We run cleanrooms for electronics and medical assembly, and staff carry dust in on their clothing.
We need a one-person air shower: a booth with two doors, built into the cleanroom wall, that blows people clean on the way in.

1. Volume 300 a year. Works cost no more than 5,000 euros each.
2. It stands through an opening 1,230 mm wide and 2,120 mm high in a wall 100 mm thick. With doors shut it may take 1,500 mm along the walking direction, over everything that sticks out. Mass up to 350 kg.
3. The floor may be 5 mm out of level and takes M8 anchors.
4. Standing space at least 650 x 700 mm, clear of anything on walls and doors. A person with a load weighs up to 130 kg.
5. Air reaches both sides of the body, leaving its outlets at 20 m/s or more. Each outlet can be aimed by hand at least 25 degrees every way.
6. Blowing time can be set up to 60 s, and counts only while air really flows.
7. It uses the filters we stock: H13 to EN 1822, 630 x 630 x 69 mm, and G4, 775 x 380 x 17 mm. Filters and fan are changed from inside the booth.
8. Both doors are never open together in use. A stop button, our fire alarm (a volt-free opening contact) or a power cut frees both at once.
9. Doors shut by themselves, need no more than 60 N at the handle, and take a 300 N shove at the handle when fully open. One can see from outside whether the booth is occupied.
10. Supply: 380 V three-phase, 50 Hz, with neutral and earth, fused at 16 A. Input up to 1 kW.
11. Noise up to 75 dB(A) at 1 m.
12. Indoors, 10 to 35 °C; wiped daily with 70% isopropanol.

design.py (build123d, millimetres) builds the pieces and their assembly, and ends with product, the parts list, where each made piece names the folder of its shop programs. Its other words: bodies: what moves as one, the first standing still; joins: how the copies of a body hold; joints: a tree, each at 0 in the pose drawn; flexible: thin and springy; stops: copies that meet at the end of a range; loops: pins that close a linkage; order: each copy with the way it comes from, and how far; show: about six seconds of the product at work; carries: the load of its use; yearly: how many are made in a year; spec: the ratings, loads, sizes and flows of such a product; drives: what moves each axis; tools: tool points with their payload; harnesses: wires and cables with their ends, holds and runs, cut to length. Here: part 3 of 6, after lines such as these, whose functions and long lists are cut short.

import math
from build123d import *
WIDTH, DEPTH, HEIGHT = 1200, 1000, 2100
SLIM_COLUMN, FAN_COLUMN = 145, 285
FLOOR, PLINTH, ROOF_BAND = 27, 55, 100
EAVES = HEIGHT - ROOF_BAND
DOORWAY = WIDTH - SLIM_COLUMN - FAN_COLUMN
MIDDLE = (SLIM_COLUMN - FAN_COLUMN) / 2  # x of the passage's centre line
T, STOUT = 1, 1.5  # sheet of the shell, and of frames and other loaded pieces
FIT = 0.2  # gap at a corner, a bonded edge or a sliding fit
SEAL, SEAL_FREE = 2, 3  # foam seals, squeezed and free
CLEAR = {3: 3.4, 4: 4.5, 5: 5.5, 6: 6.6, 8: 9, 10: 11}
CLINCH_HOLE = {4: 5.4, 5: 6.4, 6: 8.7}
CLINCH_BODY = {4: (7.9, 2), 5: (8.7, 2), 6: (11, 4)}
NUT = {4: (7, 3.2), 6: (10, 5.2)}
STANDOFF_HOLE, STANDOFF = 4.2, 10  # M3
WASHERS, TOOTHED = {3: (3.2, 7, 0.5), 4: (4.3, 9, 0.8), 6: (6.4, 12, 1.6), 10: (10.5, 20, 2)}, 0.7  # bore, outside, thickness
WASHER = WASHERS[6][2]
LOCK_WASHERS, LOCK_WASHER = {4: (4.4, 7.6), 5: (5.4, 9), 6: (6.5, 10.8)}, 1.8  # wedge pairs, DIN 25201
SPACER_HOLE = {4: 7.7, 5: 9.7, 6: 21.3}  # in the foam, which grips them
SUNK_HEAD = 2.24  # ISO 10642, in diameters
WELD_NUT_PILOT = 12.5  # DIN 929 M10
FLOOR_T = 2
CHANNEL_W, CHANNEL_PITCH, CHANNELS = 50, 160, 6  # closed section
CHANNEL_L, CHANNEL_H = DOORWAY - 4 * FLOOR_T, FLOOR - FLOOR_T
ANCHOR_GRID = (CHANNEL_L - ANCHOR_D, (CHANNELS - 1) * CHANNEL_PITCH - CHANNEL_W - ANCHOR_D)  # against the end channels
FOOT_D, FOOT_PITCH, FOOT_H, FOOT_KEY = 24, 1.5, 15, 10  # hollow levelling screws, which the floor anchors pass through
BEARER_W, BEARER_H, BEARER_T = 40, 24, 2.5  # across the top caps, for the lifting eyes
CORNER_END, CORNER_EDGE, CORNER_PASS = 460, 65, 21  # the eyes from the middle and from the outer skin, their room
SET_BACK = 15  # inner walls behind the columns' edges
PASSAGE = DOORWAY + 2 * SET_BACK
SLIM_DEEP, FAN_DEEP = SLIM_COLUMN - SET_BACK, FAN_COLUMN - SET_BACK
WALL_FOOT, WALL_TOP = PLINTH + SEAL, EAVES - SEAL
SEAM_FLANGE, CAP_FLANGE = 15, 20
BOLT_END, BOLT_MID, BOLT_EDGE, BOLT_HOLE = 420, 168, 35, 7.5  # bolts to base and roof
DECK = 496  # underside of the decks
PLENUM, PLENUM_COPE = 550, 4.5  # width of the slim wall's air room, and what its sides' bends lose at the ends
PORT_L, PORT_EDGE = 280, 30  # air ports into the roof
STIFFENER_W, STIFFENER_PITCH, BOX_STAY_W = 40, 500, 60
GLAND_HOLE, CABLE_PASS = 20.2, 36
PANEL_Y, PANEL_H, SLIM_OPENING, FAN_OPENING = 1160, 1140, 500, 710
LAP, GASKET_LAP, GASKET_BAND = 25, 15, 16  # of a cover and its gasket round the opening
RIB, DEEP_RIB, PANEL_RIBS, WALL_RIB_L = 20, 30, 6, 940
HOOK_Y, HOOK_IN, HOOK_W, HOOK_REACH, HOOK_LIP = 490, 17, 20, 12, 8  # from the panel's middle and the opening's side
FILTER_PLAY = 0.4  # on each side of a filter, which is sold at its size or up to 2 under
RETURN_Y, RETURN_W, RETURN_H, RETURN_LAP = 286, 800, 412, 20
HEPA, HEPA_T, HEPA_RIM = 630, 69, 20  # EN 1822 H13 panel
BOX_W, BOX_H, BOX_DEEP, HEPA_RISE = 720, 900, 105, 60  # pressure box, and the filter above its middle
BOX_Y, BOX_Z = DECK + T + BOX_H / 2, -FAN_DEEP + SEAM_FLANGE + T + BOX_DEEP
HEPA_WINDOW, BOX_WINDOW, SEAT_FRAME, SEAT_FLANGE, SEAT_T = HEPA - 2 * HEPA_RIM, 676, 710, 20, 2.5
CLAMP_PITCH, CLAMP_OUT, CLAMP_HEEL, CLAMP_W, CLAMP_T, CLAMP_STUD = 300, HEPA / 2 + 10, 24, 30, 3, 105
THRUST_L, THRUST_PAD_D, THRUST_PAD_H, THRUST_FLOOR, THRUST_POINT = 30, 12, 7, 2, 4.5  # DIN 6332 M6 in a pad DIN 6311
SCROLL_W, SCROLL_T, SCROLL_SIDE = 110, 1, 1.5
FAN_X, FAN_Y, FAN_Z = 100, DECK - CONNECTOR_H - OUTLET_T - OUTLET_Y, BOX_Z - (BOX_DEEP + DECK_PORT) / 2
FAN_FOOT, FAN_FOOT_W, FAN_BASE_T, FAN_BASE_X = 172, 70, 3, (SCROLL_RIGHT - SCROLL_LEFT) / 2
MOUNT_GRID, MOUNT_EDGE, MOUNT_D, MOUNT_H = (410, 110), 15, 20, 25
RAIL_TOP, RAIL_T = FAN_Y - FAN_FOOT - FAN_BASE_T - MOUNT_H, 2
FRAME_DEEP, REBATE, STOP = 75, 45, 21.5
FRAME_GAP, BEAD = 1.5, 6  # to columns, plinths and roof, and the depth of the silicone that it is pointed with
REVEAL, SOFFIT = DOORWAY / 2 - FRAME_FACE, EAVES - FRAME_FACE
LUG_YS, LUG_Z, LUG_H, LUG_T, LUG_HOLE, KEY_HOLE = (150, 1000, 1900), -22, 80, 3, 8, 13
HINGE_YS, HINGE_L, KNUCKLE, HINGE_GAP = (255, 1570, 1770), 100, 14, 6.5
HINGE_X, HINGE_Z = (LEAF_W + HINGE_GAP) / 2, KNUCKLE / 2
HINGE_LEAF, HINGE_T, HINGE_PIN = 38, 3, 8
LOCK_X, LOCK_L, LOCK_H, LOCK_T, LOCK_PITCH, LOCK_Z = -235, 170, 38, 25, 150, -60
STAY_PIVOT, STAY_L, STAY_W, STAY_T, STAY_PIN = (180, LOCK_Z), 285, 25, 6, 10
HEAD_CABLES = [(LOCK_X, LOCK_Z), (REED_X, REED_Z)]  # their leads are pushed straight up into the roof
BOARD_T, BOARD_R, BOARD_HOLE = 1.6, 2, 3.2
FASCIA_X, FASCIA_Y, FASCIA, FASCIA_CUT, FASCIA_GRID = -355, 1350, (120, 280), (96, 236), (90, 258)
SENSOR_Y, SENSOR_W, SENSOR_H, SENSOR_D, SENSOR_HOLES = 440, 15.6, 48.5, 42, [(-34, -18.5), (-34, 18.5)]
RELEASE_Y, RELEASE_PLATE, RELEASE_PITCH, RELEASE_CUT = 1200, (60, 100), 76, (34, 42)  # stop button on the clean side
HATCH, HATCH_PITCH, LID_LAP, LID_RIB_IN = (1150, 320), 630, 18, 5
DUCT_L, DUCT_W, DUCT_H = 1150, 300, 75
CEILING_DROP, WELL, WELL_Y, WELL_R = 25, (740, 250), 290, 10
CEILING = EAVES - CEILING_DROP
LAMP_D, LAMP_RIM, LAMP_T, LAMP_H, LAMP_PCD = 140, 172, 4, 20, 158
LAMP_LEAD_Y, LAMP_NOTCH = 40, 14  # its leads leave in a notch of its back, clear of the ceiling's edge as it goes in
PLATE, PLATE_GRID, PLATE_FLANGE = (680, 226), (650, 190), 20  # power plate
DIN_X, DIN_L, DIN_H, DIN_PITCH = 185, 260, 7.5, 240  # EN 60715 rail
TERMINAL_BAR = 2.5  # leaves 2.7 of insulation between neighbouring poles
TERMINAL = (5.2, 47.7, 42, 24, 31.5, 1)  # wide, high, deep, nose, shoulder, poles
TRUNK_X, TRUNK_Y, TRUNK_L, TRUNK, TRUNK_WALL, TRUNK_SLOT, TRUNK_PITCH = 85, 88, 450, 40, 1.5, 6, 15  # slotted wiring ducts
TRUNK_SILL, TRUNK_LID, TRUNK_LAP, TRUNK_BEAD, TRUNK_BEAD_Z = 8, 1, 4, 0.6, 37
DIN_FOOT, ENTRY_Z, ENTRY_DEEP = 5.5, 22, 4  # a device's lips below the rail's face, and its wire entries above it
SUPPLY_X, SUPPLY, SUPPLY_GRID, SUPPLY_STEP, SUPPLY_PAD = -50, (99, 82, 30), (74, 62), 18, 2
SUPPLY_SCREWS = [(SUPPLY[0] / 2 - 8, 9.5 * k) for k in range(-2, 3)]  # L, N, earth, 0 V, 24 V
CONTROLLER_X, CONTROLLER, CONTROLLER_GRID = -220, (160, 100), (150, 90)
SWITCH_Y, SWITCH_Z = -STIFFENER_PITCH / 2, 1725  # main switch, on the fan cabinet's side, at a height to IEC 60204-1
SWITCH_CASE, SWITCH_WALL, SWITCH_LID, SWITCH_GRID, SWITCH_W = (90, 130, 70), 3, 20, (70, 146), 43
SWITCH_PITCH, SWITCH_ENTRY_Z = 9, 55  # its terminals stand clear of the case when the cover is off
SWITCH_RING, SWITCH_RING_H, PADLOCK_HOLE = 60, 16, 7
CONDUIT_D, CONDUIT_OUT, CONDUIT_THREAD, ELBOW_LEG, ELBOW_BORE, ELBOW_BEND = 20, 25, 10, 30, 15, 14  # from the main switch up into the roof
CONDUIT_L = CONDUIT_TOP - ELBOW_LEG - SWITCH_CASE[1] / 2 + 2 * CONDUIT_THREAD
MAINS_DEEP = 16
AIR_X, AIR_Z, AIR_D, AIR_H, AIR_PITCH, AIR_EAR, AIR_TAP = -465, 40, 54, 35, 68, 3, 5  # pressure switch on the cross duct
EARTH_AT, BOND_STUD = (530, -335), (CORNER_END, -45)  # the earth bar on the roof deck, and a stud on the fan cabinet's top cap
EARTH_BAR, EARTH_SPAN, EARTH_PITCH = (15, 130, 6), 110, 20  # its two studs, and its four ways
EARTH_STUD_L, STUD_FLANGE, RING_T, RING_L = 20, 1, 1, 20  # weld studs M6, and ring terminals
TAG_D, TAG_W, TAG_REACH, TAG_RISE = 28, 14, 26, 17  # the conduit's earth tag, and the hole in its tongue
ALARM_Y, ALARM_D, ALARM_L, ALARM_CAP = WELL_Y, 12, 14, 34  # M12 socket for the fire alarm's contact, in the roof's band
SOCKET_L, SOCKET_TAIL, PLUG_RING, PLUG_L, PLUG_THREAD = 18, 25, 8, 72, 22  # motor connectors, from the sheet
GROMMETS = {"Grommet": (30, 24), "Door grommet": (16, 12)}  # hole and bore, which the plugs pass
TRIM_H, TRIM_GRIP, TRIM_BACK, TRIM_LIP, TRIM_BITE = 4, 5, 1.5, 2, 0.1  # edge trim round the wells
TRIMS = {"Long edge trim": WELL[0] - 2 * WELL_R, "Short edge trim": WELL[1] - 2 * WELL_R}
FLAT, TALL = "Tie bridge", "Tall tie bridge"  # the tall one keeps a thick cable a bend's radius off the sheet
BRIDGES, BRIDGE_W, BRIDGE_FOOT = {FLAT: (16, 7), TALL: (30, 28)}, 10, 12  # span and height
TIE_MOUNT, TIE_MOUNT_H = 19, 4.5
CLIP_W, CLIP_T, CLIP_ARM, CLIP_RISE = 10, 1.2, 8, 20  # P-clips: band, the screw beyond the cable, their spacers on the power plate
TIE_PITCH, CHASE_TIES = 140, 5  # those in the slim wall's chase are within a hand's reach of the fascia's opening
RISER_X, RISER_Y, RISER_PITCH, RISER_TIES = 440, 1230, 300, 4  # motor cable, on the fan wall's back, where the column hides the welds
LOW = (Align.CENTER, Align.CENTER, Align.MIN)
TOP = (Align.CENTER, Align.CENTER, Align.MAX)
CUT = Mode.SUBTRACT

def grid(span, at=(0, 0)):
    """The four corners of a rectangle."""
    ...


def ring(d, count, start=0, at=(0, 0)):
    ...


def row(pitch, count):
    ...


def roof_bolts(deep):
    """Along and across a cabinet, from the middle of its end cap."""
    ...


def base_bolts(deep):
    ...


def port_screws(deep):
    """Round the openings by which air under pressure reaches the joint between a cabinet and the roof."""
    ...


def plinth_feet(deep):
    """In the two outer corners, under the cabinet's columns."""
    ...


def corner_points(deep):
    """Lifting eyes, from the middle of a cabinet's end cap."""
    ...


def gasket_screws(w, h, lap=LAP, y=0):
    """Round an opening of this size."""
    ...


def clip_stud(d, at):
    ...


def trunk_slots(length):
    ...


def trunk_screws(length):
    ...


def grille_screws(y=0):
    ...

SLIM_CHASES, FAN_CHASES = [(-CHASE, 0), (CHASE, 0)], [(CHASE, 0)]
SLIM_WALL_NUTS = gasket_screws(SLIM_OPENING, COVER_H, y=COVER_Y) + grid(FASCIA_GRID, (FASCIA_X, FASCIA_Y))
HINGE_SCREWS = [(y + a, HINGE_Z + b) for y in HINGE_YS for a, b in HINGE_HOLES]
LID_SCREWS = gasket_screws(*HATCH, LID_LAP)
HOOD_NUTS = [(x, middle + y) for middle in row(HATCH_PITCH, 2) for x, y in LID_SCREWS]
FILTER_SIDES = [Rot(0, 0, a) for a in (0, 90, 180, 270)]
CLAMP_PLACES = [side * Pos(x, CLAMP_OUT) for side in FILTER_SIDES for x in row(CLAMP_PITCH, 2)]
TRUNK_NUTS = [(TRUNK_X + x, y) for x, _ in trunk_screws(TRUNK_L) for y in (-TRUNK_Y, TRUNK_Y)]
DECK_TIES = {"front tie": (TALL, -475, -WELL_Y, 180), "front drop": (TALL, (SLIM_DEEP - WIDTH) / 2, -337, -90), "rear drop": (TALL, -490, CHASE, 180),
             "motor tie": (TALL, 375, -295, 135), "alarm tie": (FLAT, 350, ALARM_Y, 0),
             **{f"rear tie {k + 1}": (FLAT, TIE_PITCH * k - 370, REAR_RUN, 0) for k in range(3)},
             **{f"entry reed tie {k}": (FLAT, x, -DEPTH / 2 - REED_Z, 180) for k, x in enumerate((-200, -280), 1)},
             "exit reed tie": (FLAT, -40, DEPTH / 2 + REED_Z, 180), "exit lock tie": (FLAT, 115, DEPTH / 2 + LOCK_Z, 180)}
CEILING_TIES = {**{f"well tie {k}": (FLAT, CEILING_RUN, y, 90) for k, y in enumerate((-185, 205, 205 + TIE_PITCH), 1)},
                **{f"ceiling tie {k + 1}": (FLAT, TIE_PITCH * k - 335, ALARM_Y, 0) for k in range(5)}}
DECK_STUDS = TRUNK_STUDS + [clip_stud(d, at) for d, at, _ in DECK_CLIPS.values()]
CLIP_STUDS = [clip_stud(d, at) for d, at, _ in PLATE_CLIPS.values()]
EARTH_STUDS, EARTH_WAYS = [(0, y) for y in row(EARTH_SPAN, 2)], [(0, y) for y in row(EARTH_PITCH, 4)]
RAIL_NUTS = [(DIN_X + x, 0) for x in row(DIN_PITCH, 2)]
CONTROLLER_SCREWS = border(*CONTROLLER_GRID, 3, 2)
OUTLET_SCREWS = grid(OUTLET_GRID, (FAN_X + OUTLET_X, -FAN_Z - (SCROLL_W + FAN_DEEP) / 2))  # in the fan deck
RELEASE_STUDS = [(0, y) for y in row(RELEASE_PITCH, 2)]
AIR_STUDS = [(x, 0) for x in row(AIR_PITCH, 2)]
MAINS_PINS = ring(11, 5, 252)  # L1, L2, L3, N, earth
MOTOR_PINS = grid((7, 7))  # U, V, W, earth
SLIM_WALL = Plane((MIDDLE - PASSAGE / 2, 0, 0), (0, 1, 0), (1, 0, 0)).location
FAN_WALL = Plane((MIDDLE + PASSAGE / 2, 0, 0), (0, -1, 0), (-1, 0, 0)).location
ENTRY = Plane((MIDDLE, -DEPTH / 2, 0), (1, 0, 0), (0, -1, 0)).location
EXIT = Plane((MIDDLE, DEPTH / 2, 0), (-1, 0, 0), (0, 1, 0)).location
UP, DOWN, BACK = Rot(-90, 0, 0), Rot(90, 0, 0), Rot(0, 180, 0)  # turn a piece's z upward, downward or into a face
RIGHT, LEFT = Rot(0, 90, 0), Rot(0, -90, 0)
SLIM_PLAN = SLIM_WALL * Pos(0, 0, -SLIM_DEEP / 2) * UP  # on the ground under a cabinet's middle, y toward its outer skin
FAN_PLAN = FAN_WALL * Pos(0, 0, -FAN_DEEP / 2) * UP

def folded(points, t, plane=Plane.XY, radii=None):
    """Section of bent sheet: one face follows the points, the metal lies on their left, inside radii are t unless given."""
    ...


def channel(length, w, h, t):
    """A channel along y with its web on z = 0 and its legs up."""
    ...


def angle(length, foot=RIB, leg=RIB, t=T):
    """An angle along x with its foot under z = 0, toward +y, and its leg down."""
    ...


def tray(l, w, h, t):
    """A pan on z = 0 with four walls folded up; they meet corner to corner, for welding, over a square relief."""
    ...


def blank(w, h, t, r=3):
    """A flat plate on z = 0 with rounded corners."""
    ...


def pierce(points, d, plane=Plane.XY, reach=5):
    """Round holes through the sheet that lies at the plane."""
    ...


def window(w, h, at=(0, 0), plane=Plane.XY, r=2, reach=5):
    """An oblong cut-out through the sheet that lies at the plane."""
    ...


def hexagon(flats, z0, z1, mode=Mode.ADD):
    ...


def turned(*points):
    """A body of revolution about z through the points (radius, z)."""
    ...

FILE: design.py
# Roof


def make_roof_deck():
    with BuildPart() as deck:
        blank(WIDTH - 2 * T, DEPTH - 2 * T, T, r=1)
        for plan, deep, chases, d in ((SLIM_PLAN, SLIM_DEEP, SLIM_CHASES, GROMMETS["Grommet"][0]), (FAN_PLAN, FAN_DEEP, FAN_CHASES, GLAND_HOLE)):
            window(PORT_L, deep - 2 * PORT_EDGE, plane=Plane(plan))
            pierce(roof_bolts(deep), BOLT_HOLE, Plane(plan))
            pierce(port_screws(deep), CLINCH_HOLE[5], Plane(plan))
            pierce(corner_points(deep), CLEAR[10] + 1, Plane(plan))
            pierce(chases, d, Plane(plan))
        for y in (-WELL_Y, WELL_Y):
            window(*WELL, (MIDDLE, y), r=WELL_R)
        for door in (ENTRY, EXIT):
            pierce(HEAD_CABLES, GROMMETS["Door grommet"][0], Plane(door * DOWN))
        pierce([BOND_STUD], CORNER_PASS, Plane(FAN_PLAN))
        pierce(DECK_STUDS, 4)  # clinch studs M4
    return deck.part


def make_roof_hood():
    side, top = Plane.YZ.offset(WIDTH / 2), Plane.XY.offset(ROOF_BAND)
    with BuildPart() as hood:
        with Locations(top):
            add(tray(WIDTH, DEPTH, ROOF_BAND, T), rotation=(180, 0, 0))
        for y in row(HATCH_PITCH, 2):
            window(*HATCH, (0, y), top, r=5)
        pierce([(y, ROOF_BAND / 2) for y in (SWITCH_Y, ALARM_Y)], GLAND_HOLE, side)  # conduit elbow and alarm socket, M20 x 1.5
        pierce(HOOD_NUTS, CLINCH_HOLE[4], top)
    return hood.part


def lid_blank(t, hole):
    with BuildPart() as lid:
        blank(HATCH[0] + 2 * LID_LAP, HATCH[1] + 2 * LID_LAP, t)
        pierce(LID_SCREWS, hole)
    return lid.part


def make_roof_lid():
    return lid_blank(T, CLEAR[4] + 0.5)


def make_lid_gasket():
    with BuildPart() as gasket:
        add(lid_blank(SEAL_FREE, SPACER_HOLE[4]))
        window(*HATCH, r=5)
    return gasket.part


def make_roof_rib():
    return angle(HATCH[0] - RIB)


def make_cross_duct():
    tap = Plane((-AIR_X, -DUCT_W / 2, DUCT_H - AIR_Z), (1, 0, 0), (0, -1, 0))  # the duct is fitted upside down
    with BuildPart() as duct:
        add(tray(DUCT_L, DUCT_W, DUCT_H, T))
        pierce([(0, 0)], AIR_TAP, tap)
        pierce(AIR_STUDS, 4, tap)  # clinch studs M4
    return duct.part


def make_ceiling_tray():
    with BuildPart() as ceiling:
        add(tray(PASSAGE - 4, DEPTH - 2 * FRAME_DEEP - 4, CEILING_DROP, T))
        pierce([(0, 0)], LAMP_D + 2)
        pierce(ring(LAMP_PCD, 3, 90), CLINCH_HOLE[4])
        pierce(grid(PLATE_GRID, (0, -WELL_Y)), 4)  # clinch studs M4
    return ceiling.part


def make_lamp_housing():
    """It shines toward +z."""
    with BuildPart() as lamp:
        turned((0, -LAMP_H), (LAMP_D / 2, -LAMP_H), (LAMP_D / 2, 0), (LAMP_RIM / 2, 0), (LAMP_RIM / 2 - 2, LAMP_T),
               (LAMP_D / 2 - 3, LAMP_T), (LAMP_D / 2 - 3, 0), (0, 0))
        pierce(ring(LAMP_PCD, 3, 90), CLEAR[4])
        with Locations((0, LAMP_LEAD_Y, -LAMP_H)):
            Box(LAMP_NOTCH, LAMP_D / 2, LAMP_NOTCH, align=(Align.CENTER, Align.MIN, Align.MIN), mode=CUT)
    return lamp.part


def make_lamp_diffuser():
    with BuildPart() as diffuser:
        Cylinder(LAMP_D / 2 - 3, LAMP_T, align=LOW)
    return diffuser.part

def make_power_plate():
    """Its long edges are folded up: it sags 0.25 under its gear, and 1.1 under a screwdriver's 50 N, of the 4.5 below its screws."""
    with BuildPart() as plate:
        add(channel(*PLATE, PLATE_FLANGE, STOUT), rotation=(0, 0, 90))
        pierce(grid(PLATE_GRID), CLEAR[4])
        pierce(RAIL_NUTS + TRUNK_NUTS, CLINCH_HOLE[4])
        pierce(grid(SUPPLY_GRID, (SUPPLY_X, 0)), CLEAR[3])
        pierce([(CONTROLLER_X + x, y) for x, y in CONTROLLER_SCREWS], STANDOFF_HOLE)
        pierce(CLIP_STUDS, 4)  # clinch studs M4
    return plate.part


def make_device_rail():
    """EN 60715 top hat, 35 x 7.5."""
    points = [(-17.5, DIN_H - 1), (-13.5, DIN_H - 1), (-13.5, 0), (13.5, 0), (13.5, DIN_H - 1), (17.5, DIN_H - 1)]
    with BuildPart() as rail:
        extrude(folded(points, 1, Plane.YZ, [0.8] * 4), DIN_L / 2, both=True)
        pierce([(x, 0) for x in row(DIN_PITCH, 2)], CLEAR[4])
    return rail.part


def make_rail_device(wide, high, deep, nose, shoulder, poles):
    """A modular device for the 35 mm rail, with its terminals at +y and -y."""
    with BuildPart() as device:
        Box(wide, high, shoulder + DIN_FOOT, align=LOW)
        Box(wide, nose, deep + DIN_FOOT, align=LOW)
        Box(wide, 32, DIN_FOOT, align=LOW, mode=CUT)
        with Locations((0, 0, DIN_FOOT)):
            Box(wide, 35.2, 1.2, align=TOP, mode=CUT)
        if poles:
            entry = min(0.7 * wide / poles, 7)
            with GridLocations(wide / poles, high, poles, 2), Locations((0, 0, DIN_FOOT + ENTRY_Z)):
                Box(entry, 2 * ENTRY_DEEP, 10, mode=CUT)
            with GridLocations(wide / poles, (high + nose) / 2, poles, 2), Locations((0, 0, DIN_FOOT + shoulder)):  # clamp screws
                Hole(entry / 2, 3)
    return device.part


def make_terminal_bar(earthed):
    """The metal from one wire entry to the other; an earth terminal's has a foot that bears on the rail."""
    with BuildPart() as bar, Locations((0, 0, DIN_FOOT)):
        with Locations((0, 0, ENTRY_Z)):
            Box(TERMINAL_BAR, TERMINAL[1] - 2 * ENTRY_DEEP, TERMINAL_BAR)
            Box(TERMINAL_BAR, 2 * TERMINAL_BAR, 2 * TERMINAL_BAR)  # seat for a cross bridge
        if earthed:
            Box(1, 35, ENTRY_Z, align=LOW)
    return bar.part


def make_terminal_housing(earthed):
    with BuildPart() as housing:
        add(make_rail_device(*TERMINAL))
        add(make_terminal_bar(earthed), mode=CUT)
    return housing.part


def make_wiring_duct(length):
    with BuildPart() as duct:
        with BuildSketch(Plane.YZ):
            with Locations((0, TRUNK / 2)):
                Rectangle(TRUNK, TRUNK)
            with Locations((0, TRUNK / 2 + TRUNK_WALL)):
                Rectangle(TRUNK - 2 * TRUNK_WALL, TRUNK, mode=CUT)
            with Locations(*[(y, TRUNK_BEAD_Z) for y in row(TRUNK, 2)]):  # grooves for the cover's beads
                Circle(TRUNK_BEAD + FIT / 2, mode=CUT)
        extrude(amount=length / 2, both=True)
        with Locations(*[(x, 0, TRUNK_SILL) for x in trunk_slots(length)]):
            Box(TRUNK_SLOT, TRUNK, TRUNK, align=LOW, mode=CUT)
        pierce(trunk_screws(length), CLEAR[4])
    return duct.part


def make_wiring_duct_cover(length):
    with BuildPart() as cover:
        with BuildSketch(Plane.YZ):
            with Locations((0, TRUNK + (TRUNK_LID - TRUNK_LAP) / 2)):
                Rectangle(TRUNK + 2 * TRUNK_LID, TRUNK_LID + TRUNK_LAP)
            with Locations((0, TRUNK / 2)):
                Rectangle(TRUNK, TRUNK, mode=CUT)
            with Locations(*[(y, TRUNK_BEAD_Z) for y in row(TRUNK, 2)]):
                Circle(TRUNK_BEAD)
        extrude(amount=length / 2, both=True)
    return cover.part


def make_power_supply():
    length, wide, high = SUPPLY
    with BuildPart() as supply:
        Box(length, wide, high, align=LOW)
        with Locations((length / 2, 0, high)):  # terminal step
            Box(34, wide, 2 * (high - SUPPLY_STEP), mode=CUT)
        with Locations(*[(x, y, SUPPLY_STEP) for x, y in SUPPLY_SCREWS]):
            Box(7, 7, SUPPLY_PAD, align=LOW)
            with Locations((0, 0, SUPPLY_PAD)):  # screws M3.5, as tightened on a fork
                Cylinder(1.75, RING_T, align=LOW)
            with Locations((0, 0, SUPPLY_PAD + RING_T)):
                Cylinder(3, 2, align=LOW)
        with Locations(*[(x - 8, 0, high) for x in row(8, 8)]):  # vents
            Box(4, 60, 2, mode=CUT)
        pierce(grid(SUPPLY_GRID), 3, reach=4)
    return supply.part


def make_controller_board():
    with BuildPart() as board:
        blank(*CONTROLLER, BOARD_T, r=BOARD_R)
        pierce(CONTROLLER_SCREWS, BOARD_HOLE)
    return board.part


def switch_shell(z0, z1):
    """The walls of the main switch's enclosure between two heights."""
    wide, high, _ = SWITCH_CASE
    with BuildSketch(Plane.XY.offset(z0)) as walls:
        RectangleRounded(wide, high, 2 * SWITCH_WALL)
        RectangleRounded(wide - 2 * SWITCH_WALL, high - 2 * SWITCH_WALL, SWITCH_WALL, mode=CUT)
    extrude(walls.sketch, z1 - z0)


def make_main_switch_case():
    """With fixing ears, and an entry M20 x 1.5 at the top and at the bottom."""
    wide, high, deep = SWITCH_CASE
    with BuildPart() as case:
        blank(wide, SWITCH_GRID[1] + 14, SWITCH_WALL, r=6)
        switch_shell(0, deep - SWITCH_LID)
        with PolarLocations(high / 2, 2, 90), Locations(Pos(0, 0, CONDUIT_OUT) * RIGHT):
            Cylinder(14, CONDUIT_THREAD, align=TOP)
        pierce([(0, CONDUIT_OUT)], CONDUIT_D, Plane.XZ, high)
        pierce(grid(SWITCH_GRID), CLEAR[4])
    return case.part


def make_main_switch_cover():
    """Its screws and its seal are left out."""
    wide, high, deep = SWITCH_CASE
    with BuildPart() as lid:
        switch_shell(deep - SWITCH_LID, deep)
        with BuildSketch(Plane.XY.offset(deep)):
            RectangleRounded(wide, high, 2 * SWITCH_WALL)
            Circle(3, mode=CUT)
        extrude(amount=-SWITCH_WALL)
    return lid.part


def make_main_switch_body():
    """The line side's terminals look toward +x, the load side's toward -x, and their screws toward the cover."""
    top = SWITCH_CASE[2] - SWITCH_WALL
    with BuildPart() as body:
        with Locations((0, 0, top)):
            Box(SWITCH_W, SWITCH_W, top - SWITCH_WALL, align=TOP)
            Hole(3, 6)
            with GridLocations(SWITCH_W - 3 * ENTRY_DEEP, SWITCH_PITCH, 2, 4):
                Hole(3, 3)
        with GridLocations(SWITCH_W, SWITCH_PITCH, 2, 4), Locations((0, 0, SWITCH_ENTRY_Z)):
            Box(2 * ENTRY_DEEP, 6, 6, mode=CUT)
    return body.part


def make_main_switch_plate():
    """A ring round the knob; at 0 a padlock passes through both."""
    with BuildPart() as plate:
        turned((3, 0), (SWITCH_RING / 2, 0), (SWITCH_RING / 2, SWITCH_RING_H), (SWITCH_RING / 2 - 3, SWITCH_RING_H), (SWITCH_RING / 2 - 3, 2), (3, 2))
        pierce([(0, SWITCH_RING_H - 6)], PADLOCK_HOLE, Plane.YZ, SWITCH_RING)
    return plate.part


def make_main_switch_knob():
    rim = SWITCH_RING / 2 - 3.3
    with BuildPart() as knob:
        turned((0, -8), (2.95, -8), (2.95, 2.1), (rim, 2.1), (rim, SWITCH_RING_H), (rim - 3, SWITCH_RING_H), (rim - 3, 5), (0, 5))
        pierce([(0, SWITCH_RING_H - 6)], PADLOCK_HOLE, Plane.YZ, SWITCH_RING)
        with BuildSketch(Plane.XY.offset(5)):
            SlotOverall(44, 10, rotation=90)
        extrude(amount=27, taper=3)
    return knob.part


def make_conduit():
    """EN 61386, threaded M20 x 1.5 at both ends."""
    with BuildPart() as tube:
        Cylinder(CONDUIT_D / 2, CONDUIT_L, align=LOW)
        Hole(CONDUIT_D / 2 - STOUT)
    return tube.part


def make_conduit_elbow():
    """Its shoulder lies on the sheet at z = 0, and its socket looks toward -y. The bore is swept, and has no edge for the cores to chafe on."""
    socket = Pos(0, 0, CONDUIT_OUT) * DOWN
    with BuildPart() as elbow:
        turned((0, -9), (CONDUIT_D / 2, -9), (CONDUIT_D / 2, 0), (14, 0), (14, CONDUIT_OUT + 14), (0, CONDUIT_OUT + 14))
        with Locations(socket):
            Cylinder(12.5, ELBOW_LEG, align=LOW)
            with Locations((0, 0, ELBOW_LEG)):
                Cylinder(CONDUIT_D / 2, CONDUIT_THREAD, align=TOP, mode=CUT)
        with BuildLine(Plane.YZ):
            FilletPolyline((0, -9), (0, CONDUIT_OUT), (-ELBOW_LEG, CONDUIT_OUT), radius=ELBOW_BEND)
        with BuildSketch(Plane.XY.offset(-9)):
            Circle(ELBOW_BORE / 2)
        sweep(mode=CUT)
    return elbow.part


def make_earth_tag():
    """It lies on z = 0 under the elbow's locknut, with its tongue bent up."""
    with BuildPart() as tag:
        extrude(folded([(0, 0), (TAG_REACH, 0), (TAG_REACH, TAG_RISE + TAG_W / 2)], T, Plane.XZ), TAG_W / 2, both=True)
        Cylinder(TAG_D / 2, T, align=LOW)
        pierce([(0, 0)], GLAND_HOLE)
        pierce([(0, TAG_RISE)], CLEAR[6], Plane.YZ.offset(TAG_REACH))
    return tag.part


def make_earth_bar():
    """Each protective conductor has a way of its own, tapped M6."""
    with BuildPart() as bar:
        Box(*EARTH_BAR, align=LOW)
        pierce(EARTH_STUDS, CLEAR[6], reach=EARTH_BAR[2])
        pierce(EARTH_WAYS, 6, reach=EARTH_BAR[2])
    return bar.part


def make_alarm_socket():
    with BuildPart() as receptacle:
        turned((0, -MAINS_DEEP), (6, -MAINS_DEEP), (6, -9), (10, -9), (10, 0), (ALARM_D / 2, 0), (ALARM_D / 2, ALARM_L), (0, ALARM_L))
        hexagon(24, 0, 4)
    return receptacle.part


def make_alarm_bridge():
    """As mated; it links the socket's two poles until the building's fire alarm is plugged in."""
    with BuildPart() as plug:
        turned((0, ALARM_L), (ALARM_D / 2, ALARM_L), (ALARM_D / 2, 6), (7.5, 6), (7.5, 18), (6.5, 19), (5.5, ALARM_CAP), (0, ALARM_CAP))
    return plug.part


def make_mains_inlet():
    with BuildPart() as inlet:
        turned((0, -MAINS_DEEP), (9, -MAINS_DEEP), (9, -9), (10, -9), (10, 0), (13, 0), (13, 27), (11, 27), (11, 10), (0, 10))
        hexagon(27, 0, 6)
        with Locations(*[(x, y, 10) for x, y in MAINS_PINS]):
            Cylinder(1.25, 12, align=LOW)
    return inlet.part


def make_motor_socket():
    """It seals on the sheet with its flange, and takes the plug at +z; its tail is moulded onto its cable, and lets no air by."""
    with BuildPart() as receptacle:
        turned((0, -SOCKET_TAIL), (7, -SOCKET_TAIL), (9, 3 - SOCKET_TAIL), (9, -9), (10, -9), (10, 0), (PLUG_THREAD / 2, 0),
               (PLUG_THREAD / 2, SOCKET_L), (0, SOCKET_L))
        hexagon(27, 0, 6)
        pierce(MOTOR_PINS, 2.5, Plane.XY.offset(SOCKET_L), reach=10)
    return receptacle.part


def make_motor_plug():
    """As mated: coupling ring, pins, body and the nut of its cable grip."""
    with BuildPart() as plug:
        turned((0, SOCKET_L), (PLUG_THREAD / 2, SOCKET_L), (PLUG_THREAD / 2, PLUG_RING), (14, PLUG_RING), (14, 26), (12, 26), (12, 54),
               (9, 57), (9, PLUG_L - 3), (7, PLUG_L), (0, PLUG_L))
        hexagon(20, 58, PLUG_L - 4)
        with Locations(*[(x, y, SOCKET_L) for x, y in MOTOR_PINS]):
            Cylinder(1.25, 8, align=TOP)
    return plug.part


def tie_bridge(span, high):
    """A strip along x, spot welded by its feet to the sheet at z = 0; the cable lies along its crown, and the tie passes under it."""
    half = span / 2
    points = [(half + BRIDGE_FOOT, T), (half, T), (half, high), (-half, high), (-half, T), (-half - BRIDGE_FOOT, T)]
    with BuildPart() as bridge:
        extrude(folded(points, T, Plane.XZ), BRIDGE_W / 2, both=True)
    return bridge.part


def make_tie_bridge():
    return tie_bridge(*BRIDGES[FLAT])


def make_tall_tie_bridge():
    return tie_bridge(*BRIDGES[TALL])


# Standard parts


def make_button_screw(d, length):
    """ISO 7380."""
    head, key = {3: (5.7, 2), 4: (7.6, 2.5), 5: (9.5, 3), 6: (10.5, 4)}[d]
    high = 0.55 * d
    with BuildPart() as screw:
        with BuildSketch(Plane.XZ):
            with BuildLine():
                side = Polyline((0.2 * head, high), (0, high), (0, -length), (d / 2, -length), (d / 2, 0), (head / 2, 0), (head / 2, 0.15 * high))
                RadiusArc(side @ 0, side @ 1, 0.6 * head)
            make_face()
        revolve(axis=Axis.Z)
        hexagon(key, 0.4 * high, high, CUT)
    return screw.part


def make_cap_screw(d, length):
    """ISO 4762."""
    head, key = {5: (8.5, 4), 6: (10, 5), 8: (13, 6)}[d]
    with BuildPart() as screw:
        Cylinder(head / 2, d, align=LOW)
        Cylinder(d / 2, length, align=TOP)
        hexagon(key, d / 2, d, CUT)
    return screw.part


def make_sunk_screw(d, length):
    """ISO 10642."""
    head, key = SUNK_HEAD * d, {5: 3, 6: 4}[d]
    with BuildPart() as screw:
        turned((0, -length), (d / 2, -length), (d / 2, (d - head) / 2), (head / 2, 0), (0, 0))
        hexagon(key, -2.2, 0, CUT)
    return screw.part


def make_thrust_screw():
    """DIN 6332 M6, as it stands in its pad."""
    top, shoulder = THRUST_FLOOR + THRUST_L, THRUST_PAD_H + 1
    with BuildPart() as screw:
        turned((0, THRUST_FLOOR), (THRUST_POINT / 2, THRUST_FLOOR), (THRUST_POINT / 2, shoulder), (3, shoulder), (3, top), (0, top))
        hexagon(3, top - 3.5, top, CUT)
    return screw.part


def make_thrust_pad():
    """DIN 6311; the ring that keeps it on the screw's point is left out."""
    with BuildPart() as pad:
        turned((0, 0), (THRUST_PAD_D / 2, 0), (THRUST_PAD_D / 2, 2.5), (5, 4), (5, THRUST_PAD_H), (0, THRUST_PAD_H))
        with Locations((0, 0, THRUST_PAD_H)):
            Hole(THRUST_POINT / 2 + 0.05, THRUST_PAD_H - THRUST_FLOOR)
    return pad.part


def make_joint_bolt():
    """ISO 4017 M6 x 12."""
    with BuildPart() as bolt:
        hexagon(10, 0, 4)
        Cylinder(3, 12, align=TOP)
    return bolt.part


def make_set_screw():
    """ISO 4026 M4 x 6."""
    with BuildPart() as screw:
        turned((0, -6), (1.5, -6), (2, -5.5), (2, 0), (0, 0))
        hexagon(2, -2.5, 0, CUT)
    return screw.part


def make_tapping_screw():
    with BuildPart() as screw:
        turned((0, -9.5), (0.3, -9.5), (1.45, -7.2), (1.45, 0), (2.75, 0), (2.75, 1.4), (1.8, 2.4), (0, 2.4))
        with Locations(Pos(0, 0, 2.4), Pos(0, 0, 2.4) * Rot(0, 0, 90)):
            Box(3, 0.6, 2.4, mode=CUT)
    return screw.part


def make_nut(d, flats, high):
    with BuildPart() as nut:
        hexagon(flats, 0, high)
        Hole(d / 2)
    return nut.part


def make_lock_nut():
    """ISO 7040 M6."""
    flats, high = NUT[6]
    with BuildPart() as nut:
        hexagon(flats, 0, high)
        turned((0, high), (4.7, high), (4, 7), (0, 7))
        Hole(3)
    return nut.part


def make_dome_nut():
    """DIN 1587 M4."""
    flats, high = NUT[4]
    with BuildPart() as nut:
        Cylinder(3.3, 8, align=LOW)
        fillet(nut.edges().group_by(Axis.Z)[-1], 3.1)
        hexagon(flats, 0, high)
        Cylinder(2, 5.5, align=LOW, mode=CUT)
    return nut.part


def make_washer(bore, outside, thick):
    with BuildPart() as washer:
        Cylinder(outside / 2, thick, align=LOW)
        Hole(bore / 2)
    return washer.part


def make_toothed_washer():
    """DIN 6798 A 6.4, pressed flat."""
    with BuildPart() as washer:
        Cylinder(5.5, TOOTHED, align=LOW)
        Hole(3.2)
        with PolarLocations(5.5, 12):
            Box(2.4, 0.8, 2 * TOOTHED, mode=CUT)
    return washer.part


def make_clinch_nut(d):
    wide, high = CLINCH_BODY[d]
    with BuildPart() as nut:
        Cylinder(wide / 2, high, align=LOW)
        Cylinder(CLINCH_HOLE[d] / 2, 0.9, align=TOP)
        Hole(d / 2)
    return nut.part


def make_standoff():
    with BuildPart() as standoff:
        Cylinder(STANDOFF_HOLE / 2, STANDOFF, align=LOW)
        Hole(1.5)
    return standoff.part


def make_clinch_stud(d, length):
    with BuildPart() as stud:
        Cylinder(d / 2, length, align=LOW)
        chamfer(stud.edges().group_by(Axis.Z)[-1], d / 10)
    return stud.part


def make_weld_nut():
    """DIN 929 M10."""
    with BuildPart() as nut:
        hexagon(17, 0, 7)
        Cylinder(WELD_NUT_PILOT / 2, 1, align=TOP)
        Hole(5)
    return nut.part


def make_lifting_eye():
    """DIN 580 M10."""
    with BuildPart() as eye:
        turned((0, -17), (4, -17), (5, -16), (5, 0), (12.5, 0), (12.5, 3.5), (3, 8), (0, 8))
        with Locations(Pos(0, 0, 22.7) * DOWN):
            Torus(17.4, 4.9)
    return eye.part


def make_levelling_foot():
    """It stands on z = 0 and is turned from above. The floor anchor, M8 or 5/16 inch, passes its socket and clamps it to the ground."""
    with BuildPart() as foot:
        Cylinder(FOOT_D / 2, FOOT_H, align=LOW)
        chamfer(foot.edges().filter_by(GeomType.CIRCLE), 1)
        hexagon(FOOT_KEY, 0, FOOT_H, CUT)
    return foot.part


def make_weld_stud(d, length, flange):
    """ISO 13918 type PT."""
    with BuildPart() as stud:
        Cylinder((d + 1.5) / 2, flange, align=LOW)
        Cylinder(d / 2, length, align=LOW)
    return stud.part


def make_earth_lug():
    with BuildPart() as lug:
        Cylinder(6, RING_T, align=LOW)
        Box(12, 5, RING_T, align=(Align.MIN, Align.CENTER, Align.MIN))
        with Locations(Pos(RING_L, 0, 2.5) * RIGHT):
            Cylinder(2.4, 10, align=TOP)
        Hole(3.2)
    return lug.part


def make_cable_clip(d):
    """A P-clip, screwed shut on z = 0; the cable runs along y."""
    with BuildPart() as clip:
        with BuildSketch(Plane.XZ):
            Rectangle((d + CLIP_W) / 2 + CLIP_ARM, 2 * CLIP_T, align=Align.MIN)
            with Locations((0, d / 2 + CLIP_T)):
                Circle(d / 2 + CLIP_T)
                Circle(d / 2, mode=CUT)
        extrude(amount=CLIP_W / 2, both=True)
        pierce([clip_stud(d, Pos())], CLEAR[4])
    return clip.part


def make_grommet(hole, bore):
    seat = hole / 2
    with BuildPart() as grommet:
        turned((bore / 2, 2), (seat + 2.5, 2), (seat + 2.5, 0), (seat, 0), (seat, -T), (seat + 0.8, -T), (seat - 0.5, -T - 3), (bore / 2, -T - 3))
    return grommet.part


def make_edge_trim(length):
    """It lies along x, and its two lips spring onto a sheet whose edge is at y = 0."""
    with BuildPart() as trim:
        with BuildSketch(Plane.YZ):
            with Locations(((TRIM_GRIP - TRIM_BACK) / 2, 0)):
                RectangleRounded(TRIM_GRIP + TRIM_BACK, TRIM_H, 1)
            Rectangle(TRIM_GRIP - TRIM_LIP, T + 2 * TRIM_BITE, align=(Align.MIN, Align.CENTER), mode=CUT)
            Rectangle(TRIM_GRIP, T - 2 * TRIM_BITE, align=(Align.MIN, Align.CENTER), mode=CUT)
        extrude(amount=length / 2, both=True)
    return trim.part


def make_tie_mount():
    """The cable lies along x on its saddle."""
    with BuildPart() as mount:
        blank(TIE_MOUNT, TIE_MOUNT, 1.5, r=2)
        blank(10, 6, TIE_MOUNT_H, r=1)
        with Locations((0, 0, 1.5)):
            Box(5, TIE_MOUNT, 1.8, align=LOW, mode=CUT)
    return mount.part


def make_frame_sealant():
    """A bead up both jambs and along the head."""
    with BuildPart() as bead:
        with BuildSketch(), Locations((0, FLOOR)):
            Rectangle(DOORWAY, EAVES - FLOOR, align=(Align.CENTER, Align.MIN))
            Rectangle(DOORWAY - 2 * FRAME_GAP, EAVES - FLOOR - FRAME_GAP, align=(Align.CENTER, Align.MIN), mode=CUT)
        extrude(amount=BEAD)
    return bead.part


def make_hole_plug(hole, sheet):
    shank = hole / 2 - 0.05
    with BuildPart() as plug:
        turned((0, 1.5), (shank + 1, 1.5), (shank + 1.8, 1), (shank + 1.8, 0), (shank, 0), (shank, -sheet - 0.1), (shank + 0.4, -sheet - 0.6),
               (shank - 0.4, -8), (shank - 1.1, -8), (shank - 1.1, 0), (0, 0))
        with Locations(Pos(0, 0, -0.8), Pos(0, 0, -0.8) * Rot(0, 0, 90)):  # slots between the fingers
            Box(2 * hole, 1.6, 8, align=TOP, mode=CUT)
    return plug.part


# Assembly. Each put() places copies and adds the step that brings them; a module's steps are built aside as a group.

PLACES, JOINS, BODIES, JOINTS, STOPS, LOOPS, ORDER = {}, [], {"booth": []}, [], [], [], []
X, Y, Z = Vector(1, 0, 0), Vector(0, 1, 0), Vector(0, 0, 1)
INSIDE = 400  # from a wall into the passage, where the way out by a doorway is free
CORNERS = [plan * Pos(x, y) for plan, deep in ((SLIM_PLAN, SLIM_DEEP), (FAN_PLAN, FAN_DEEP)) for x, y in corner_points(deep)]


def point(at, x=0, y=0, z=0):
    return [round(v, 4) for v in (at * Pos(x, y, z)).position]


def heading(at, way=Z):
    return [round(v, 6) for v in (at * Pos(way)).position - at.position]


def spots(at, points, z=0, turn=Rot()):
    return [at * Pos(x, y, z) * turn for x, y in points]


def place(piece, places):
    """Sets copies of a piece and gives their names."""
    there = PLACES.setdefault(piece, [])
    first = len(there)
    there += places if isinstance(places, list) else [places]
    return [f"{piece}-{k + 1}" for k in range(first, len(there))]


def join(kind, copies, others):
    JOINS.extend([copy, other, kind] for copy in copies for other in others)


def put(steps, piece, places, way=Z, travel=30, then=(), **joined):
    """Copies of a piece, or of a unit's pieces, leave toward their own side `way`, then by further moves; joined: as weld=[copies]."""
    copies = [copy for name in (piece if isinstance(piece, tuple) else [piece]) for copy in place(name, places)]
    way = heading(places[0] if isinstance(places, list) else places, way)
    route = {"path": [list(move) for move in (Vector(way) * travel, *then)]} if then else {"from": way, "travel": travel}
    steps.append({"put": copies, **route})
    for kind, others in joined.items():
        join(kind, copies, others)
    return copies


def put_group(steps, name, own_steps, way, travel, **more):
    steps += [{"group": name, "steps": own_steps}, {"put": [f"@{name}"], "from": list(way), "travel": travel, **more}]


def brought(steps):
    """All copies that these steps bring."""
    return [copy for step in steps for copy in (brought(step["steps"]) if "group" in step else step["put"]) if copy[0] != "@"]


def clinch(steps, d, places, sheet):
    put(steps, f"Clinch nut M{d}", places, travel=6, press=sheet)  # the sheet flows into an undercut, as for studs and standoffs


def lock_down(steps, d, length, places, **way):
    """Button screws on wedge washers."""
    washers = put(steps, f"Lock washer M{d}", places, **way)
    return washers + put(steps, f"Button screw M{d}x{length}", [at * Pos(0, 0, LOCK_WASHER) for at in places], **way)


def joint(name, kind, copies, at, axis, on="booth", **more):
    """A body of these copies, on a joint of the same name."""
    BODIES[name] = copies
    JOINTS.append({"name": name, "type": kind, "on": on, "moves": name, "at": point(at), "axis": heading(at, axis), **more})


TIES, CLIPS, LUGS, LAID = {}, {}, {}, {}  # by name: the copy and place of a tie's seat, a clip, a ring terminal; the copy that wiring follows


def weld_bridges(steps, face, ties, sheet):
    for kind, (_, high) in BRIDGES.items():
        places = {name: face * Pos(x, y) * Rot(0, 0, turn) for name, (piece, x, y, turn) in ties.items() if piece == kind}
        if places:
            bridges = put(steps, kind, list(places.values()), weld=sheet)
            TIES.update({name: (copy, at * Pos(0, 0, high)) for copy, (name, at) in zip(bridges, places.items())})


def lay(steps, *harnesses):
    """These harnesses are laid and connected before the next step."""
    LAID.update(dict.fromkeys(harnesses, steps[-1]["put"][-1]))


def build_base():
    steps, floor = [], Pos(MIDDLE, 0, FLOOR)
    pan = put(steps, "Floor pan", floor)
    beams = put(steps, "Floor channel", spots(floor, [(0, y) for y in row(CHANNEL_PITCH, CHANNELS)], CHANNEL_H / 2 - FLOOR, Rot(0, 0, 90)), -Z, weld=pan)
    bosses = put(steps, "Anchor boss", spots(floor, grid(ANCHOR_GRID), -FLOOR_T), -Z, weld=pan)
    join("weld", bosses[::2], beams[:1])
    join("weld", bosses[1::2], beams[-1:])
    for side, plan, deep in (("Slim", SLIM_PLAN, SLIM_DEEP), ("Fan", FAN_PLAN, FAN_DEEP)):
        foot = put(steps, f"{side} plinth", plan * Pos(0, 0, PLINTH), Y, weld=pan)
        clinch(steps, 6, spots(plan, base_bolts(deep), PLINTH - STOUT, BACK), foot)
        put(steps, "Anchor boss", spots(plan, plinth_feet(deep), CHANNEL_H), -Z, weld=foot)  # to both walls of the corner
    put(steps, "Levelling foot", [at * Pos(0, 0, -CHANNEL_H) for at in PLACES["Anchor boss"]], -Z)
    put_group(ORDER, "base", steps, Z, 100)


def bolt_down(plan, holes, z, then=()):
    """Their wide holes let each cabinet be set by 0.75 either way."""
    put(ORDER, "Washer M6", spots(plan, holes, z), travel=120, then=then)
    put(ORDER, "Joint bolt", spots(plan, holes, z + WASHER), travel=120, then=then)


SENSOR = SLIM_WALL * Pos(SENSOR_W / 2, SENSOR_Y, -T) * LEFT
FILTER_SEAT = FAN_WALL * Pos(0, BOX_Y + HEPA_RISE, BOX_Z - T)
FAN = FAN_WALL * Pos(FAN_X, FAN_Y, FAN_Z)
BOND = FAN_PLAN * Pos(*BOND_STUD, WALL_TOP)
FAN_BASE = FAN * Pos(FAN_BASE_X, -FAN_FOOT - FAN_BASE_T, SCROLL_W / 2) * UP
SWITCH = Pos(WIDTH / 2, SWITCH_Y, SWITCH_Z) * Plane.YZ.location
RELEASE = EXIT * Pos((DOORWAY + SLIM_COLUMN) / 2, RELEASE_Y)


def fit_top_cap(steps, side, plan, deep, seams):
    """Each lifting bearer has its nut on the underside, so that the load presses it home."""
    own = []
    top = put(own, f"{side} top cap", plan * Pos(0, 0, WALL_TOP), weld=seams)
    clinch(own, 6, spots(plan, roof_bolts(deep), WALL_TOP - T, BACK), top)
    if plan is FAN_PLAN:
        put(own, "Earth stud", BOND, weld=top)
    for k, (x, y) in enumerate(corner_points(deep), 1):
        nutted = []
        beam = put(nutted, f"{side} lifting bearer", plan * Pos(x, 0, WALL_TOP - T) * BACK, weld=top)
        put(nutted, "Weld nut", plan * Pos(x, y, WALL_TOP - T - BEARER_T) * BACK, weld=beam)
        put_group(own, f"{side.lower()} lifting bearer {k}", nutted, -Z, 60)
    put_group(steps, f"{side.lower()} top cap", own, Z, 60)
    return top


def fit_shells(steps, side, at, front, seams, fittings):
    """The half shells slide down over the inner wall, with what fittings() has put on them."""
    shells = []
    for end, sign in (("front", front), ("rear", -front)):
        own = []
        shell = put(own, f"{side} {end} shell", at, weld=seams + shells)
        clinch(own, 6, spots(at, [(sign * (DEPTH / 2 + LUG_Z), y) for y in LUG_YS], SET_BACK - T, BACK), shell)
        fittings(own, shell, sign)
        put_group(steps, f"{side.lower()} {end} shell", own, Z, EAVES)
        shells += shell
    return shells


def slim_insides(steps, wall, bottom, deck):
    clinch(steps, 5, spots(SLIM_WALL, SLIM_WALL_NUTS, -T, BACK), wall)
    bracket = put(steps, "Sensor bracket", SENSOR, -X, weld=wall)
    clinch(steps, 4, spots(SENSOR, SENSOR_HOLES, -STOUT, BACK), bracket)
    places = [SLIM_WALL * Pos(x, (DECK + WALL_TOP) / 2, -SLIM_DEEP / 2) * turn for x, turn in zip(row(PLENUM, 2), (LEFT, RIGHT))]
    sides = put(steps, "Plenum side", places, Y, weld=wall + deck)
    in_chase = {f"chase tie {k}": (TALL, 0, y, -90) for k, y in enumerate(row(-TIE_PITCH, CHASE_TIES), 1)}
    weld_bridges(steps, SLIM_WALL * Pos(-PLENUM / 2 - T, FASCIA_Y, -SLIM_DEEP / 2) * LEFT, in_chase, sides[:1])
    weld_bridges(steps, SLIM_PLAN * Pos(0, 0, DECK) * BACK, {f"sensor tie {k}": (TALL, (3 - k) * TIE_PITCH, 0, 180) for k in (1, 2)}, deck)
    top = fit_top_cap(steps, "Slim", SLIM_PLAN, SLIM_DEEP, wall + sides)

    def fittings(own, shell, sign):
        join("weld", shell, [sides[sign > 0]])
        if sign > 0:
            put(own, "Release stud", spots(RELEASE, RELEASE_STUDS, -T), -Z, press=shell)

    fit_shells(steps, "Slim", SLIM_WALL, -1, wall + bottom + deck + top, fittings)

def fan_insides(steps, wall, bottom, deck):
    clinch(steps, 5, spots(FAN_WALL, grille_screws(RETURN_Y), -T, BACK), wall)
    clinch(steps, 5, spots(FAN_PLAN, OUTLET_SCREWS, DECK + T), deck)
    for x in row(MOUNT_GRID[0], 2):
        at = FAN_BASE * Pos(x, 0, -MOUNT_H)
        rail = put(steps, "Fan rail", at, weld=bottom)
        clinch(steps, 6, spots(at, [(0, y) for y in row(MOUNT_GRID[1], 2)], -RAIL_T, BACK), rail)
    put(steps, "Wall rib", FAN_WALL * Pos(0, PANEL_Y + PANEL_H / 2 + LAP, -T), -Z, weld=wall)  # spot welds
    riser = {f"riser tie {k}": (TALL, 0, y, 90) for k, y in enumerate(row(RISER_PITCH, RISER_TIES), 1)}
    weld_bridges(steps, FAN_WALL * Pos(RISER_X, RISER_Y, -T) * BACK, riser, wall)
    own, studded = [], []
    box = put(own, "Pressure box", FAN_WALL * Pos(0, BOX_Y, BOX_Z), weld=deck)
    seat = put(studded, "Seat frame", FILTER_SEAT, weld=box)
    put(studded, "Clamp stud", [FILTER_SEAT * at * Pos(0, 0, -SEAT_T) for at in CLAMP_PLACES], -Z, 2 * CLAMP_STUD, press=seat)
    guides = [FILTER_SEAT * BACK * Pos(0, FILTER_PLAY) * side * Pos(0, HEPA / 2 + FILTER_PLAY) for side in FILTER_SIDES]
    put(studded, "Filter guide", guides, -Z, weld=seat)  # spot welds; the filter stands on the lowest
    put_group(own, "filter seat", studded, heading(FILTER_SEAT, -Z), 2 * BOX_DEEP)
    put_group(steps, "pressure box", own, Z, 2 * CAP_FLANGE)
    back = put(steps, "Pressure box back", FAN_WALL * Pos(0, BOX_Y, BOX_Z - BOX_DEEP - T), Y, BOX_H, weld=box)
    stay = put(steps, "Box stay", FAN_WALL * Pos(0, BOX_Y + BOX_H / 2, BOX_Z - BOX_DEEP / 2) * UP * Rot(0, 0, 90), weld=box)

    def fittings(own, shell, sign):
        if sign > 0:
            put(own, "Wiring stud", spots(SWITCH, grid(SWITCH_GRID), -T), -Z, press=shell)
        hat = FAN_WALL * Pos(sign * STIFFENER_PITCH / 2, (DECK + WALL_TOP) / 2, SEAM_FLANGE - FAN_DEEP) * BACK
        put(own, "Skin stiffener", hat, -Z, weld=shell + back)

    shells = fit_shells(steps, "Fan", FAN_WALL, 1, wall + bottom + deck + stay, fittings)
    fit_top_cap(steps, "Fan", FAN_PLAN, FAN_DEEP, wall + shells)


def build_cabinet(side, at, plan, deep, opening, insides):
    """The inner wall takes what lies inside, then the shells and the top cap. Seams are welded tight, by TIG."""
    steps = []
    wall = put(steps, f"{side} inner wall", at)
    clinch(steps, 5, spots(at, gasket_screws(opening, PANEL_H, y=PANEL_Y), -T, BACK), wall)
    bottom = put(steps, f"{side} bottom cap", plan * Pos(0, 0, WALL_FOOT), Y, weld=wall)
    deck = put(steps, f"{side} deck", plan * Pos(0, 0, DECK), Y, weld=wall)
    insides(steps, wall, bottom, deck)
    put(ORDER, f"{side} base seal", plan * Pos(0, 0, PLINTH), glue=[f"{side} plinth-1"])
    put(ORDER, "Joint spacer", spots(plan, base_bolts(deep), PLINTH))
    put_group(ORDER, f"{side.lower()} cabinet", steps, Z, 100)
    for end in (-1, 1):
        through_opening = [Vector(heading(at, -X)) * end * 300, Vector(heading(at)) * INSIDE]
        bolt_down(plan, [hole for hole in base_bolts(deep) if hole[0] * end > 0], WALL_FOOT + T, through_opening)
        put(ORDER, "Cabinet plug", plan * Pos(*plinth_feet(deep)[end > 0], WALL_FOOT + T), travel=120, then=through_opening, snap=bottom)
    put(ORDER, f"{side} roof seal", plan * Pos(0, 0, WALL_TOP), glue=[f"{side} top cap-1"])
    put(ORDER, "Joint spacer", spots(plan, roof_bolts(deep), WALL_TOP))
    put(ORDER, "Port spacer", spots(plan, port_screws(deep), WALL_TOP))


LAMP = Pos(MIDDLE, 0, CEILING) * BACK
POWER = Pos(MIDDLE, -WELL_Y, CEILING + T + STANDOFF)
ON_DECK = Pos(0, 0, EAVES + T)
EARTH = ON_DECK * Pos(*EARTH_AT)
AIR = ON_DECK * Pos(AIR_X, -DUCT_W / 2, AIR_Z) * DOWN


def roof_ribs(steps, under, reach, sheet):
    """Two ribs, spot welded, whose feet end so far from the sheet's middle."""
    put(steps, "Roof rib", [under * Rot(0, 0, a) * Pos(0, reach - RIB) for a in (0, 180)], -Z, weld=sheet)


def screw_ports(plan, deep):
    """From below: in through the nozzle panel's opening, and up past the wall's rib."""
    for side in (-1, 1):
        screws = [at for at in port_screws(deep) if (at[1] > 0) == (side > 0)]
        way = [Vector(heading(plan, move)) for move in (-Y * side * RIB, -X * 70, -Z * (WALL_TOP - PANEL_Y - HOOK_Y), -Y * INSIDE)]
        put(ORDER, "Button screw M5x10", spots(plan, screws, WALL_TOP - T, BACK), travel=40, then=way)


def build_roof():
    steps = []
    deck = put(steps, "Roof deck", Pos(0, 0, EAVES))
    cabinets = ((SLIM_PLAN, SLIM_DEEP), (FAN_PLAN, FAN_DEEP))
    clinch(steps, 5, [at for plan, deep in cabinets for at in spots(plan, port_screws(deep), EAVES + T)], deck)
    put(steps, "Earth stud", spots(EARTH, EARTH_STUDS), weld=deck)
    put(steps, "Wiring stud", [Pos(0, 0, EAVES) * at for at in DECK_STUDS], -Z, press=deck)
    weld_bridges(steps, ON_DECK, DECK_TIES, deck)
    own = []
    duct = put(own, "Cross duct", Pos(0, 0, EAVES + T + DUCT_H) * BACK, -Z, weld=deck)
    put(own, "Wiring stud", spots(AIR, AIR_STUDS, -T), -Z, press=duct)
    put_group(steps, "cross duct", own, Z, 30)
    own = []
    ceiling = put(own, "Ceiling tray", Pos(MIDDLE, 0, CEILING), weld=deck)
    clinch(own, 4, spots(LAMP, ring(LAMP_PCD, 3, 90), -T, BACK), ceiling)
    put(own, "Plate stud", spots(POWER, grid(PLATE_GRID), -STANDOFF - T), -Z, press=ceiling)
    weld_bridges(own, Pos(0, 0, CEILING + T), CEILING_TIES, ceiling)
    put_group(steps, "ceiling", own, -Z, 30)
    own = []
    hood = put(own, "Roof hood", Pos(0, 0, EAVES), weld=deck)
    clinch(own, 4, spots(Pos(), HOOD_NUTS, HEIGHT - T, BACK), hood)
    roof_ribs(own, Pos(0, 0, HEIGHT - T), (HATCH_PITCH - HATCH[1]) / 2 - LID_LAP, hood)
    put_group(steps, "hood", own, Z, 120)
    put(ORDER, "Washer M10", [at * Pos(0, 0, WALL_TOP) for at in CORNERS])  # spacers in the roof seals
    put_group(ORDER, "roof", steps, Z, 100)
    put(ORDER, "Lifting eye", [ON_DECK * at * Rot(0, 0, 90) for at in CORNERS], travel=130)
    for plan, deep in cabinets:
        bolt_down(plan, roof_bolts(deep), EAVES + T)
        screw_ports(plan, deep)
    put(ORDER, "Grommet", spots(SLIM_PLAN, SLIM_CHASES, EAVES + T), travel=120)
    put(ORDER, "Grommet", spots(SLIM_PLAN, SLIM_CHASES[:1], DECK, BACK), travel=250, then=[Y * 300, X * INSIDE])
    put(ORDER, "Door grommet", [door * Pos(x, EAVES + T, z) * UP for door in (ENTRY, EXIT) for x, z in HEAD_CABLES])
    for side, piece, across in zip(FILTER_SIDES, [*TRIMS] * 2, WELL[::-1] * 2):
        edges = [Pos(MIDDLE, y, EAVES + T / 2) * side * Pos(0, across / 2) for y in (-WELL_Y, WELL_Y)]
        put(ORDER, piece, edges, -Y, then=[Z * 1.5 * ROOF_BAND], clamp=deck)


def hinge_screws(door, side):
    x = HINGE_X + side * (HINGE_GAP / 2 - HINGE_T)
    return [door * Pos(x, y, z) * Rot(0, -90 * side, 0) for y, z in HINGE_SCREWS]


def stay_seat(door):
    """Under the head's stop, over the stay's pivot."""
    return door * Pos(STAY_PIVOT[0], SOFFIT - STOP, STAY_PIVOT[1]) * UP


def lock_seat(door):
    return door * Pos(LOCK_X, SOFFIT - STOP, LOCK_Z) * UP
